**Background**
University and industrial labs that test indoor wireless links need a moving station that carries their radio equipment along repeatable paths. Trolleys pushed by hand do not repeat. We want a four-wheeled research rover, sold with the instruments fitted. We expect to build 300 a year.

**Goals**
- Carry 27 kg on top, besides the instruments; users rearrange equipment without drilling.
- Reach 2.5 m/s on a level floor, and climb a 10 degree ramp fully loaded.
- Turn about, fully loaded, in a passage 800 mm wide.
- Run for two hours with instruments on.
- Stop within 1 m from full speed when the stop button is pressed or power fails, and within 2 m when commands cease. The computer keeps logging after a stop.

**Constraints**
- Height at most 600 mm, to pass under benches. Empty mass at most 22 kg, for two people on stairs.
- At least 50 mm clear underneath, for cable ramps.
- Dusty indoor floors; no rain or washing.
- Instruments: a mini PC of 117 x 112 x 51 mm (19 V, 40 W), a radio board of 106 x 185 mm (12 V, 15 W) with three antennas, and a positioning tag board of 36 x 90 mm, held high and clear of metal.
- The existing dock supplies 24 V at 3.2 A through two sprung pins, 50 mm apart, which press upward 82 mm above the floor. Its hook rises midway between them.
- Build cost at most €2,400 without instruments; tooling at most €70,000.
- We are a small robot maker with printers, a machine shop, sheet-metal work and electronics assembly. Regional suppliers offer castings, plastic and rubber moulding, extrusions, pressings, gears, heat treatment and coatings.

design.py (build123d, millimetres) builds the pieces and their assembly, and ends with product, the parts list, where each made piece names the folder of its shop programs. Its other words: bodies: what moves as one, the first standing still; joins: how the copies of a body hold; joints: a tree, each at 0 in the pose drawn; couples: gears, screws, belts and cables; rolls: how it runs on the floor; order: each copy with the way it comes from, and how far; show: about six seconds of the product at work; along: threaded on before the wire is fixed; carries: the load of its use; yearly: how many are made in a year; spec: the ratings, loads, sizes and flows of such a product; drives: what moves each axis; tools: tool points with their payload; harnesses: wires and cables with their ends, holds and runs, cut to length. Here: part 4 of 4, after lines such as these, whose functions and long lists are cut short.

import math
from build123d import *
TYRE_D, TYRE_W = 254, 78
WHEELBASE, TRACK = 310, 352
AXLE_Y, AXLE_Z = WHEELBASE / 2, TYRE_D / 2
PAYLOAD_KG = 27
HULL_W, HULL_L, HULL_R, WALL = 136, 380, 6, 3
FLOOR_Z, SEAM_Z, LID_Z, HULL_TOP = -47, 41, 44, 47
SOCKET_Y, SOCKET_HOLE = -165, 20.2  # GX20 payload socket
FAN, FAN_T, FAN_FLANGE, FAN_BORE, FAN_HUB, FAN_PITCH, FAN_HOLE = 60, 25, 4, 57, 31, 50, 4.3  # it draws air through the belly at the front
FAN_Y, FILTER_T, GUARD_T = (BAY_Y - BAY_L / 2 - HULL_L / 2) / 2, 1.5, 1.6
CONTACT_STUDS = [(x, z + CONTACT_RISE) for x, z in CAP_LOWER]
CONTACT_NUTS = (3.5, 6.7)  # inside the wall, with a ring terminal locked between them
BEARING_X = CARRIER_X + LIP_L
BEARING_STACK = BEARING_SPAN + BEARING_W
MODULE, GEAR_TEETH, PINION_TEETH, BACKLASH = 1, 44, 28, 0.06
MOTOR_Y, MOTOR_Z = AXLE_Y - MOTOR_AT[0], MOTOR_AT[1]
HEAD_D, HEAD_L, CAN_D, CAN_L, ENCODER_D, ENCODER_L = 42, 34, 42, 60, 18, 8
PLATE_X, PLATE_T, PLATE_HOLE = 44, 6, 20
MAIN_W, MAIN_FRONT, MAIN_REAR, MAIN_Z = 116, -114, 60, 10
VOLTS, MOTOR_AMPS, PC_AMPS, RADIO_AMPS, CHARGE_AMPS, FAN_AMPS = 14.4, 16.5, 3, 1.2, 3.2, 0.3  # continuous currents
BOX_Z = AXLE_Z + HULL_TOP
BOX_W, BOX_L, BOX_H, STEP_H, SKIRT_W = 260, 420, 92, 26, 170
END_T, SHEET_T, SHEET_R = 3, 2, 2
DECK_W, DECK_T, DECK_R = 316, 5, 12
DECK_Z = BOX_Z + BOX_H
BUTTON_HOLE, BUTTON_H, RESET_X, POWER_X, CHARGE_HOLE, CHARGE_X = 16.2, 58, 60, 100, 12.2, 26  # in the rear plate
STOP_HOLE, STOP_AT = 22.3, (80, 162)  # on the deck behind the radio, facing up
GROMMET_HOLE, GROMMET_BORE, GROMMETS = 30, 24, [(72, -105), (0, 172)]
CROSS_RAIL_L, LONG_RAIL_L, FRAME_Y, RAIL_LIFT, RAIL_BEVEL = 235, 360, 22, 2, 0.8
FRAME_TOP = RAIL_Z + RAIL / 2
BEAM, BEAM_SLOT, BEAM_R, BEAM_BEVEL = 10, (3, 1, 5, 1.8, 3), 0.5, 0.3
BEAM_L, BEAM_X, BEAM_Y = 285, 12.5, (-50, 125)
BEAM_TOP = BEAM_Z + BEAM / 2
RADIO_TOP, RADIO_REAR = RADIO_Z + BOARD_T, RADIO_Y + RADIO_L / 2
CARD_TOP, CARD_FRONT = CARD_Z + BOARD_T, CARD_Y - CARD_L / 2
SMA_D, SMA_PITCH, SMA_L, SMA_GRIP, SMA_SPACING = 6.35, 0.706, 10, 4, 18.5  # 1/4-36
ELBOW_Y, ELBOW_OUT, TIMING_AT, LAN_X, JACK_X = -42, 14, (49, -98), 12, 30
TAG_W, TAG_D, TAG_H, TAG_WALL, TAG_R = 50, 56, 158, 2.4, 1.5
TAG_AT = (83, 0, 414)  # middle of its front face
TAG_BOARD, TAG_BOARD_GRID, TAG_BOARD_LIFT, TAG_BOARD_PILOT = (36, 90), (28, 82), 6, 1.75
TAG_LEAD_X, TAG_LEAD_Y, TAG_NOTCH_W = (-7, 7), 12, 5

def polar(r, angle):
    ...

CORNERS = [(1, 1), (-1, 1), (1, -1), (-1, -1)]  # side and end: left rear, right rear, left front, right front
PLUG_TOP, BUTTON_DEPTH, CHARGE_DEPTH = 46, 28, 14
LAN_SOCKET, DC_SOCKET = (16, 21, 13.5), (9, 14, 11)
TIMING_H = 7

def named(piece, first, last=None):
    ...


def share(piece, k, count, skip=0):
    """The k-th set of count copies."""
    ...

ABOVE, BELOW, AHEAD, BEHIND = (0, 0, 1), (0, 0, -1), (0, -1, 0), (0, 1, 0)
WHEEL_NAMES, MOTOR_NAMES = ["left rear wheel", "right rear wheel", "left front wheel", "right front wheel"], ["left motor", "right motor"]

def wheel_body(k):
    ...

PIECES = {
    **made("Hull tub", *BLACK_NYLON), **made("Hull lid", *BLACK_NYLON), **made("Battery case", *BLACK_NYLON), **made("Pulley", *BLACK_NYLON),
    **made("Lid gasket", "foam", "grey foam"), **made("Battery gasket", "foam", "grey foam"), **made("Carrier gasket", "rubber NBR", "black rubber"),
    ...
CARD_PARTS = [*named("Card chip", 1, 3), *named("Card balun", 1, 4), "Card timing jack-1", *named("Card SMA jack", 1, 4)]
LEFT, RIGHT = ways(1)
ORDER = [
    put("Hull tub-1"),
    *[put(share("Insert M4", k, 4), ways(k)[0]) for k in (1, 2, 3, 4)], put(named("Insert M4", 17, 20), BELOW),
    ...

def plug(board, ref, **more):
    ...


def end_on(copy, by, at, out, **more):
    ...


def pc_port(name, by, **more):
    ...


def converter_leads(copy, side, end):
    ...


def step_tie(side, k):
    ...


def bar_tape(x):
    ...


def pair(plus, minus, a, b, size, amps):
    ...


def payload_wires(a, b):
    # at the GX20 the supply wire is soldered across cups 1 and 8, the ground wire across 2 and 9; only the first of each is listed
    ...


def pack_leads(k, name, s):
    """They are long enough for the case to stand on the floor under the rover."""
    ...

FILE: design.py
def motor_leads(k, name, side, length):
    net, z, (dy, dz) = name[0], AXLE_Z - side * MOTOR_Z, polar(1, 195 - 30 * side)
    tail = side * (PLATE_X - HEAD_L - CAN_L)
    poles = zip((f"{net}_MOTOR", f"{net}_OUTB")[::side], ("black", "red"))  # the two motors turn against each other
    cores = zip(("+5V", "GND", f"{net}_ENCA", f"{net}_ENCB", f"{net}_NTC"), ("red", "black", "yellow", "white", "blue"))
    return [{"name": f"{name} motor leads", "after": "Board screw-1",
             "ends": {"motor": end_on(f"Motor-{k}", "lead", (tail + 14 * side, MOTOR_Y + dy * CAN_D / 2, z + dz * CAN_D / 2), (0, dy, dz), row=RIGHT, pitch=6), "board": plug("Main", f"J{2 + k}")},
             "runs": [["motor", length, "board"]], "wires": [[pole, f"motor.{n}", f"board.{n}", f"AWG12 silicone {colour}", MOTOR_AMPS] for n, (pole, colour) in enumerate(poles, 1)]},
            {"name": f"{name} encoder leads", "after": "Board screw-1",
             "ends": {"encoder": end_on(f"Motor-{k}", "lead", (tail - side * ENCODER_L / 2, MOTOR_Y - ENCODER_D / 2, z), AHEAD, row=LEFT, pitch=1.1), "board": plug("Main", f"J{4 + k}")},
             "runs": [{"via": ["encoder", length + 85, (tail - 5 * side, MAIN_REAR, AXLE_Z + 28), "board"], "cover": "twisted"}],
             "wires": [[core, f"encoder.{n}", f"board.{n}", f"AWG26 {colour}", 0.02] for n, (core, colour) in enumerate(cores, 1)]}]


def ready_made(name, after, kind, d, a, b, way, holds=None):
    return {"name": name, "after": after, "ends": {"a": a, "b": b}, "holds": holds or {}, "runs": [["a", *way, "b"]], "cables": [{"kind": kind, "d": d, "from": "a", "to": "b", "amps": 0.2}]}


STEP_Z, SOCKET_BACK = BOX_Z + STEP_H + SHEET_T, AXLE_Z + LID_Z - 8.5
SOCKET_PINS = [polar(5, 45 * k) for k in range(8)] + [(0, 0)]
TAG_LEADS = [end_on("Tag board-1", "lead", (TAG_AT[0] + x, TAG_AT[1] + TAG_LEAD_Y - 2, TAG_AT[2] - TAG_BOARD[1] / 2), BELOW) for x in TAG_LEAD_X]
TAG_NOTCHES = [(TAG_AT[0] + x, TAG_AT[1] + TAG_LEAD_Y - 2, TAG_AT[2] - TAG_H / 2) for x in TAG_LEAD_X]
FRONT_GROMMET, REAR_GROMMET = [(x, y, DECK_Z - DECK_T / 2) for x, y in GROMMETS]
SWITCH_ENDS = {name: end_on(copy, "spade 2.8", (x, BOX_L / 2 + END_T - BUTTON_DEPTH, BOX_Z + BUTTON_H), AHEAD, row=LEFT, pitch=7)
               for name, copy, x in (("reset", "Reset button-1", RESET_X), ("power", "Power switch-1", POWER_X))}

# Packs, motors, fan and converters come with their leads, and the port lead is soldered and potted into its socket on the bench
HARNESSES = [
    *pack_leads(1, "Front", -1), *pack_leads(2, "Rear", 1), *motor_leads(1, "Left", 1, 62), *motor_leads(2, "Right", -1, 47),
    {"name": "Fan lead", "after": "Board screw-1",
     "ends": {"board": plug("Main", "J12"), "fan": end_on("Fan frame-1", "lead", (-FAN / 2, FAN_Y + 15, AXLE_Z + FLOOR_Z + WALL + FAN_T - FAN_FLANGE / 2), RIGHT, row=BEHIND, pitch=1.5)},
     "runs": [["board", 105, (-45, MAIN_FRONT - 20, AXLE_Z + 15), "fan"]], "wires": pair("FAN", "GND", "board", "fan", "AWG26", FAN_AMPS)},
    {"name": "Dock leads", "after": "Board screw-1",
     "ends": {"board": plug("Main", "J8"),
              **{f"ring{k}": end_on(f"Contact nut-{k}", "ring M3", (x, CONTACT_NUTS[0] + 2.4 - HULL_L / 2, AXLE_Z + z), RIGHT, row=BEHIND) for k, (x, z) in enumerate(CONTACT_STUDS, 1)}},
     "holds": {"fork": {"at": (-24, -148, AXLE_Z + 10), "along": AHEAD}},
     "runs": [["board", 34, "fork", 55, "ring1"], ["fork", 60, "ring2"]],
     "wires": [["DOCK", "board.1", "ring1.1", "AWG20 silicone red", CHARGE_AMPS], ["GND", "board.2", "ring2.1", "AWG20 silicone black", CHARGE_AMPS]]},
    {"name": "Port lead", "after": "Board screw-1",
     "ends": {"socket": end_on("Payload socket-1", "solder", (0, SOCKET_Y, SOCKET_BACK), BELOW, pins={str(k): (x, SOCKET_Y + y, SOCKET_BACK) for k, (x, y) in enumerate(SOCKET_PINS, 1)}),
              "board": plug("Main", "J7")},
     "runs": [["socket", 115, (25, -160, AXLE_Z - 5), "board"]], "wires": payload_wires("socket", "board")},
    {"name": "Payload cable", "after": "Payload plug-1",  # shrink sleeve builds it up for the plug's cable clamp
     "ends": {"plug": end_on("Payload socket-1", "GX20-9", (0, SOCKET_Y, AXLE_Z + LID_Z + PLUG_TOP), ABOVE, drawn="Payload plug-1"), "board": plug("Payload", "J1")},
     "runs": [{"via": ["plug", 85, "board"], "cover": "braid"}], "wires": payload_wires("plug", "board")},
    {"name": "Box loom", "after": "Payload plug-1",
     "ends": {"charge": plug("Payload", "J6"), "socket": end_on("Charge socket-1", "solder", (CHARGE_X, BOX_L / 2 + END_T - CHARGE_DEPTH, BOX_Z + BUTTON_H), AHEAD, row=LEFT, pitch=4),
              "feed": plug("Payload", "J2"), "switches": plug("Payload", "J4"), "in": converter_leads("PC converter-1", 1, -1), "out": converter_leads("PC converter-1", 1, 1),
              "pc": pc_port("power", "barrel"), **SWITCH_ENDS, "stop": end_on("Stop button-1", "spade 2.8", (*STOP_AT, DECK_Z - BUTTON_DEPTH), BELOW, row=LEFT, pitch=7)},
     "holds": {"front": step_tie(1, 0), "middle": step_tie(1, 1), "rear": step_tie(1, 2)},
     "runs": [["feed", 70, "front", 141, "middle", 51, "rear", 90, (60, 172, STEP_Z + 3), "pc"], ["switches", 85, "front"], ["front", 48, "in"], ["out", 48, "middle"],
              ["charge", 120, "front"], ["rear", 130, (35, 145, STEP_Z + 32), "socket"],
              ["rear", 100, (115, 145, STEP_Z + 15), "power"], ["rear", 100, (45, 145, STEP_Z + 18), "reset"], ["rear", 85, (105, 160, STEP_Z + 4), "stop"]],
     "wires": [*pair("PC_IN", "GND", "feed", "in", "AWG20", PC_AMPS), *pair("+19V", "0V", "out", "pc", "AWG20", 2.1), *pair("CHARGE", "GND", "charge", "socket", "AWG20", CHARGE_AMPS),
               ["STOP", "switches.1", "stop.1", "AWG22 silicone red", 0.15], ["HELD", "switches.2", "stop.2", "AWG22 silicone white", 0.15],
               ["HELD", "switches.3", "reset.1", "AWG22 silicone white", 0.15], ["RUN", "switches.4", "reset.2", "AWG22 silicone yellow", 0.15],
               ["ON", "switches.5", "power.1", "AWG22 silicone blue", 0.1], ["GND", "switches.6", "power.2", "AWG22 silicone black", 0.1]]},
    {"name": "Radio feed", "after": "Payload plug-1",
     "ends": {"feed": plug("Payload", "J3"), "in": converter_leads("Radio converter-1", -1, -1)}, "holds": {"front": step_tie(-1, 0)},
     "runs": [["feed", 70, "front", 48, "in"]], "wires": pair("RADIO_IN", "GND", "feed", "in", "AWG20", RADIO_AMPS)},
    {"name": "Radio supply", "after": "Radio screw-6",
     "ends": {"out": converter_leads("Radio converter-1", -1, 1), "radio": end_on("Baseboard DC socket-1", "barrel", (JACK_X, RADIO_REAR, RADIO_TOP + DC_SOCKET[2] / 2), BEHIND)},
     "holds": {"middle": step_tie(-1, 1), "rear": step_tie(-1, 2), "bar": bar_tape(10)},
     "runs": [["out", 48, "middle", 51, "rear"], {"via": ["rear", 156, (-10, 150, STEP_Z + 28), (6, *REAR_GROMMET[1:]), "bar", 52, "radio"], "cover": "braid"}], "wires": pair("+12V", "0V", "out", "radio", "AWG20", 1.3)},
    ready_made("Serial cable", "Payload plug-1", "black USB cable", 3.5, plug("Payload", "J5"), pc_port("serial", "USB-A"), [46]),
    ready_made("LAN cable", "Radio screw-6", "black Cat6", 3.8, pc_port("lan", "RJ45"),
               end_on("Baseboard LAN socket-1", "RJ45", (LAN_X, RADIO_REAR, RADIO_TOP + LAN_SOCKET[2] / 2), BEHIND, row=LEFT), [120, (-4, *REAR_GROMMET[1:]), "bar", 53], {"bar": bar_tape(-6)}),
    ready_made("Tag cable", "Tag board screw-1", "black USB cable", 3.5, TAG_LEADS[1], pc_port("tag", "USB-A", after="Upper tie-1"),
               [116, TAG_NOTCHES[1], "beam", 145, FRONT_GROMMET, "tray", 78],
               {"tray": {"by": "tape", "on": "Box tray-1", "at": (HULL_W / 2 - SHEET_T - 2, -80, BOX_Z + 20), "along": (0, 1, -0.6), "after": "Upper tie-1"},
                "beam": {"by": "tape", "on": "Beam-1", "at": (TAG_AT[0], BEAM_Y[0] - BEAM / 2 - 1, BEAM_TOP + 2), "along": (0, -1, -0.4), "after": "Upper tie-1"}}),
    ready_made("Timing cable", "Tag board screw-1", "coax", 2.8, TAG_LEADS[0],
               end_on("Card timing jack-1", "SMA", (TIMING_AT[0], TIMING_AT[1] + SMA_L, CARD_TOP + TIMING_H), BEHIND, after="Upper tie-1"), [135, TAG_NOTCHES[0]]),
]

product = {
    "name": "Four-wheeled research rover",
    "yearly": 300,
    "pieces": PIECES,
    "bodies": {"hull": ["Hull tub-1"], **{name: wheel_body(k) for k, name in enumerate(WHEEL_NAMES, 1)},
               **{name: [f"Output shaft-{k}", f"Pinion-{k}", f"Pinion circlip-{k}"] for k, name in enumerate(MOTOR_NAMES, 1)}},
    "joins": [*[[c, "Hull tub-1", "press"] for c in named("Insert M4", 1, 20) + named("Insert M3", 1, 30)],  # all inserts are melted in with a hot tip
              *[[c, "Hull lid-1", "press"] for c in named("Insert M4", 21, 26)],
              *[[c, "Box tray-1", "press"] for c in named("Clinch nut M4", 1, 16) + named("Clinch nut M5", 1, 4) + named("Clinch standoff", 1, 4)],
              *[[f"Shaft seal-{k}", carrier, "press"] for k, carrier in enumerate(named("Drive carrier", 1, 2) + named("Idler carrier", 1, 2), 1)],
              *[[post, f"Drive carrier-{k}", "press"] for k in (1, 2) for post in share("Plate post", k, 3)],
              *[[f"Contact stud-{k}", f"Dock contact-{k}", "press"] for k in (1, 2)],
              *[[part, "Radio card-1", "solder"] for part in CARD_PARTS],
              *[[f"Belt-{k}", f"Belt cord-{k}", "overmould"] for k in (1, 2)],
              *[[foam, f"Battery pack-{k}", "glue"] for k in (1, 2) for foam in named("Battery pad", k) + share("Battery cushion", k, 2)], ["Motor pad-1", "Motor-1", "glue"],  # the pads are self-adhesive
              *[[f"{which} tie-1", other, "tie"] for which in ("Upper", "Middle", "Lower") for other in ("Tag case-1", "Tag post-1")]],
    "joints": [*[{"name": name, "type": "hinge", "on": "hull", "moves": name, "at": [side * (BEARING_X + BEARING_STACK / 2), end * AXLE_Y, AXLE_Z], "axis": [1, 0, 0]} for name, (side, end) in zip(WHEEL_NAMES, CORNERS)],
               *[{"name": name, "type": "hinge", "on": "hull", "moves": name, "at": [side * PLATE_X, MOTOR_Y, AXLE_Z - side * MOTOR_Z], "axis": [1, 0, 0]} for name, side in zip(MOTOR_NAMES, (1, -1))]],
    "couples": [*[{"follows": MOTOR_NAMES[k], "drive": WHEEL_NAMES[k], "ratio": -GEAR_TEETH / PINION_TEETH, "between": [f"Pinion-{k + 1}", f"Axle gear-{k + 1}"]} for k in (0, 1)],
                *[{"follows": WHEEL_NAMES[k + 2], "drive": WHEEL_NAMES[k], "between": [f"Pulley-{k + 3}", f"Pulley-{k + 1}"], "belt": f"Belt-{k + 1}"} for k in (0, 1)]],
    # 7.6 mN m an ampere above 1.8 A, through 46:1 and 44:28 at 82%: 6.6 N m at 16.5 A, 17.2 N m at the 40 A limit; 242 rpm running light is 3.2 m/s
    "drives": [{"joint": WHEEL_NAMES[k], "by": [f"Planetary head-{k + 1}", f"Output shaft-{k + 1}"], "rated": 6.6, "peak": 17.2, "speed": 1450, "brake": False} for k in (0, 1)],
    "rolls": {"along": AHEAD, "wheels": [[name, f"Tyre-{k}"] for k, name in enumerate(WHEEL_NAMES, 1)]},
    "tools": [{"on": "Long rail-1", "at": [0, FRAME_Y, FRAME_TOP], "payload_kg": PAYLOAD_KG}],  # the load lies on both long rails
    "carries": [{"on": named("Long rail", 1, 2), "newtons": 10 * PAYLOAD_KG}],
    "harnesses": HARNESSES,
    "order": ORDER,
    "show": [{"move": {"roll": 900}, "seconds": 2}, {"move": {"roll": -400}, "seconds": 2.5}, {"move": {"roll": 0}, "seconds": 1.5}],
    "spec": {"size": [TRACK + TYRE_W, WHEELBASE + TYRE_D, TAG_AT[2] + TAG_H / 2], "volts": VOLTS,
             "grams": 18500},
}
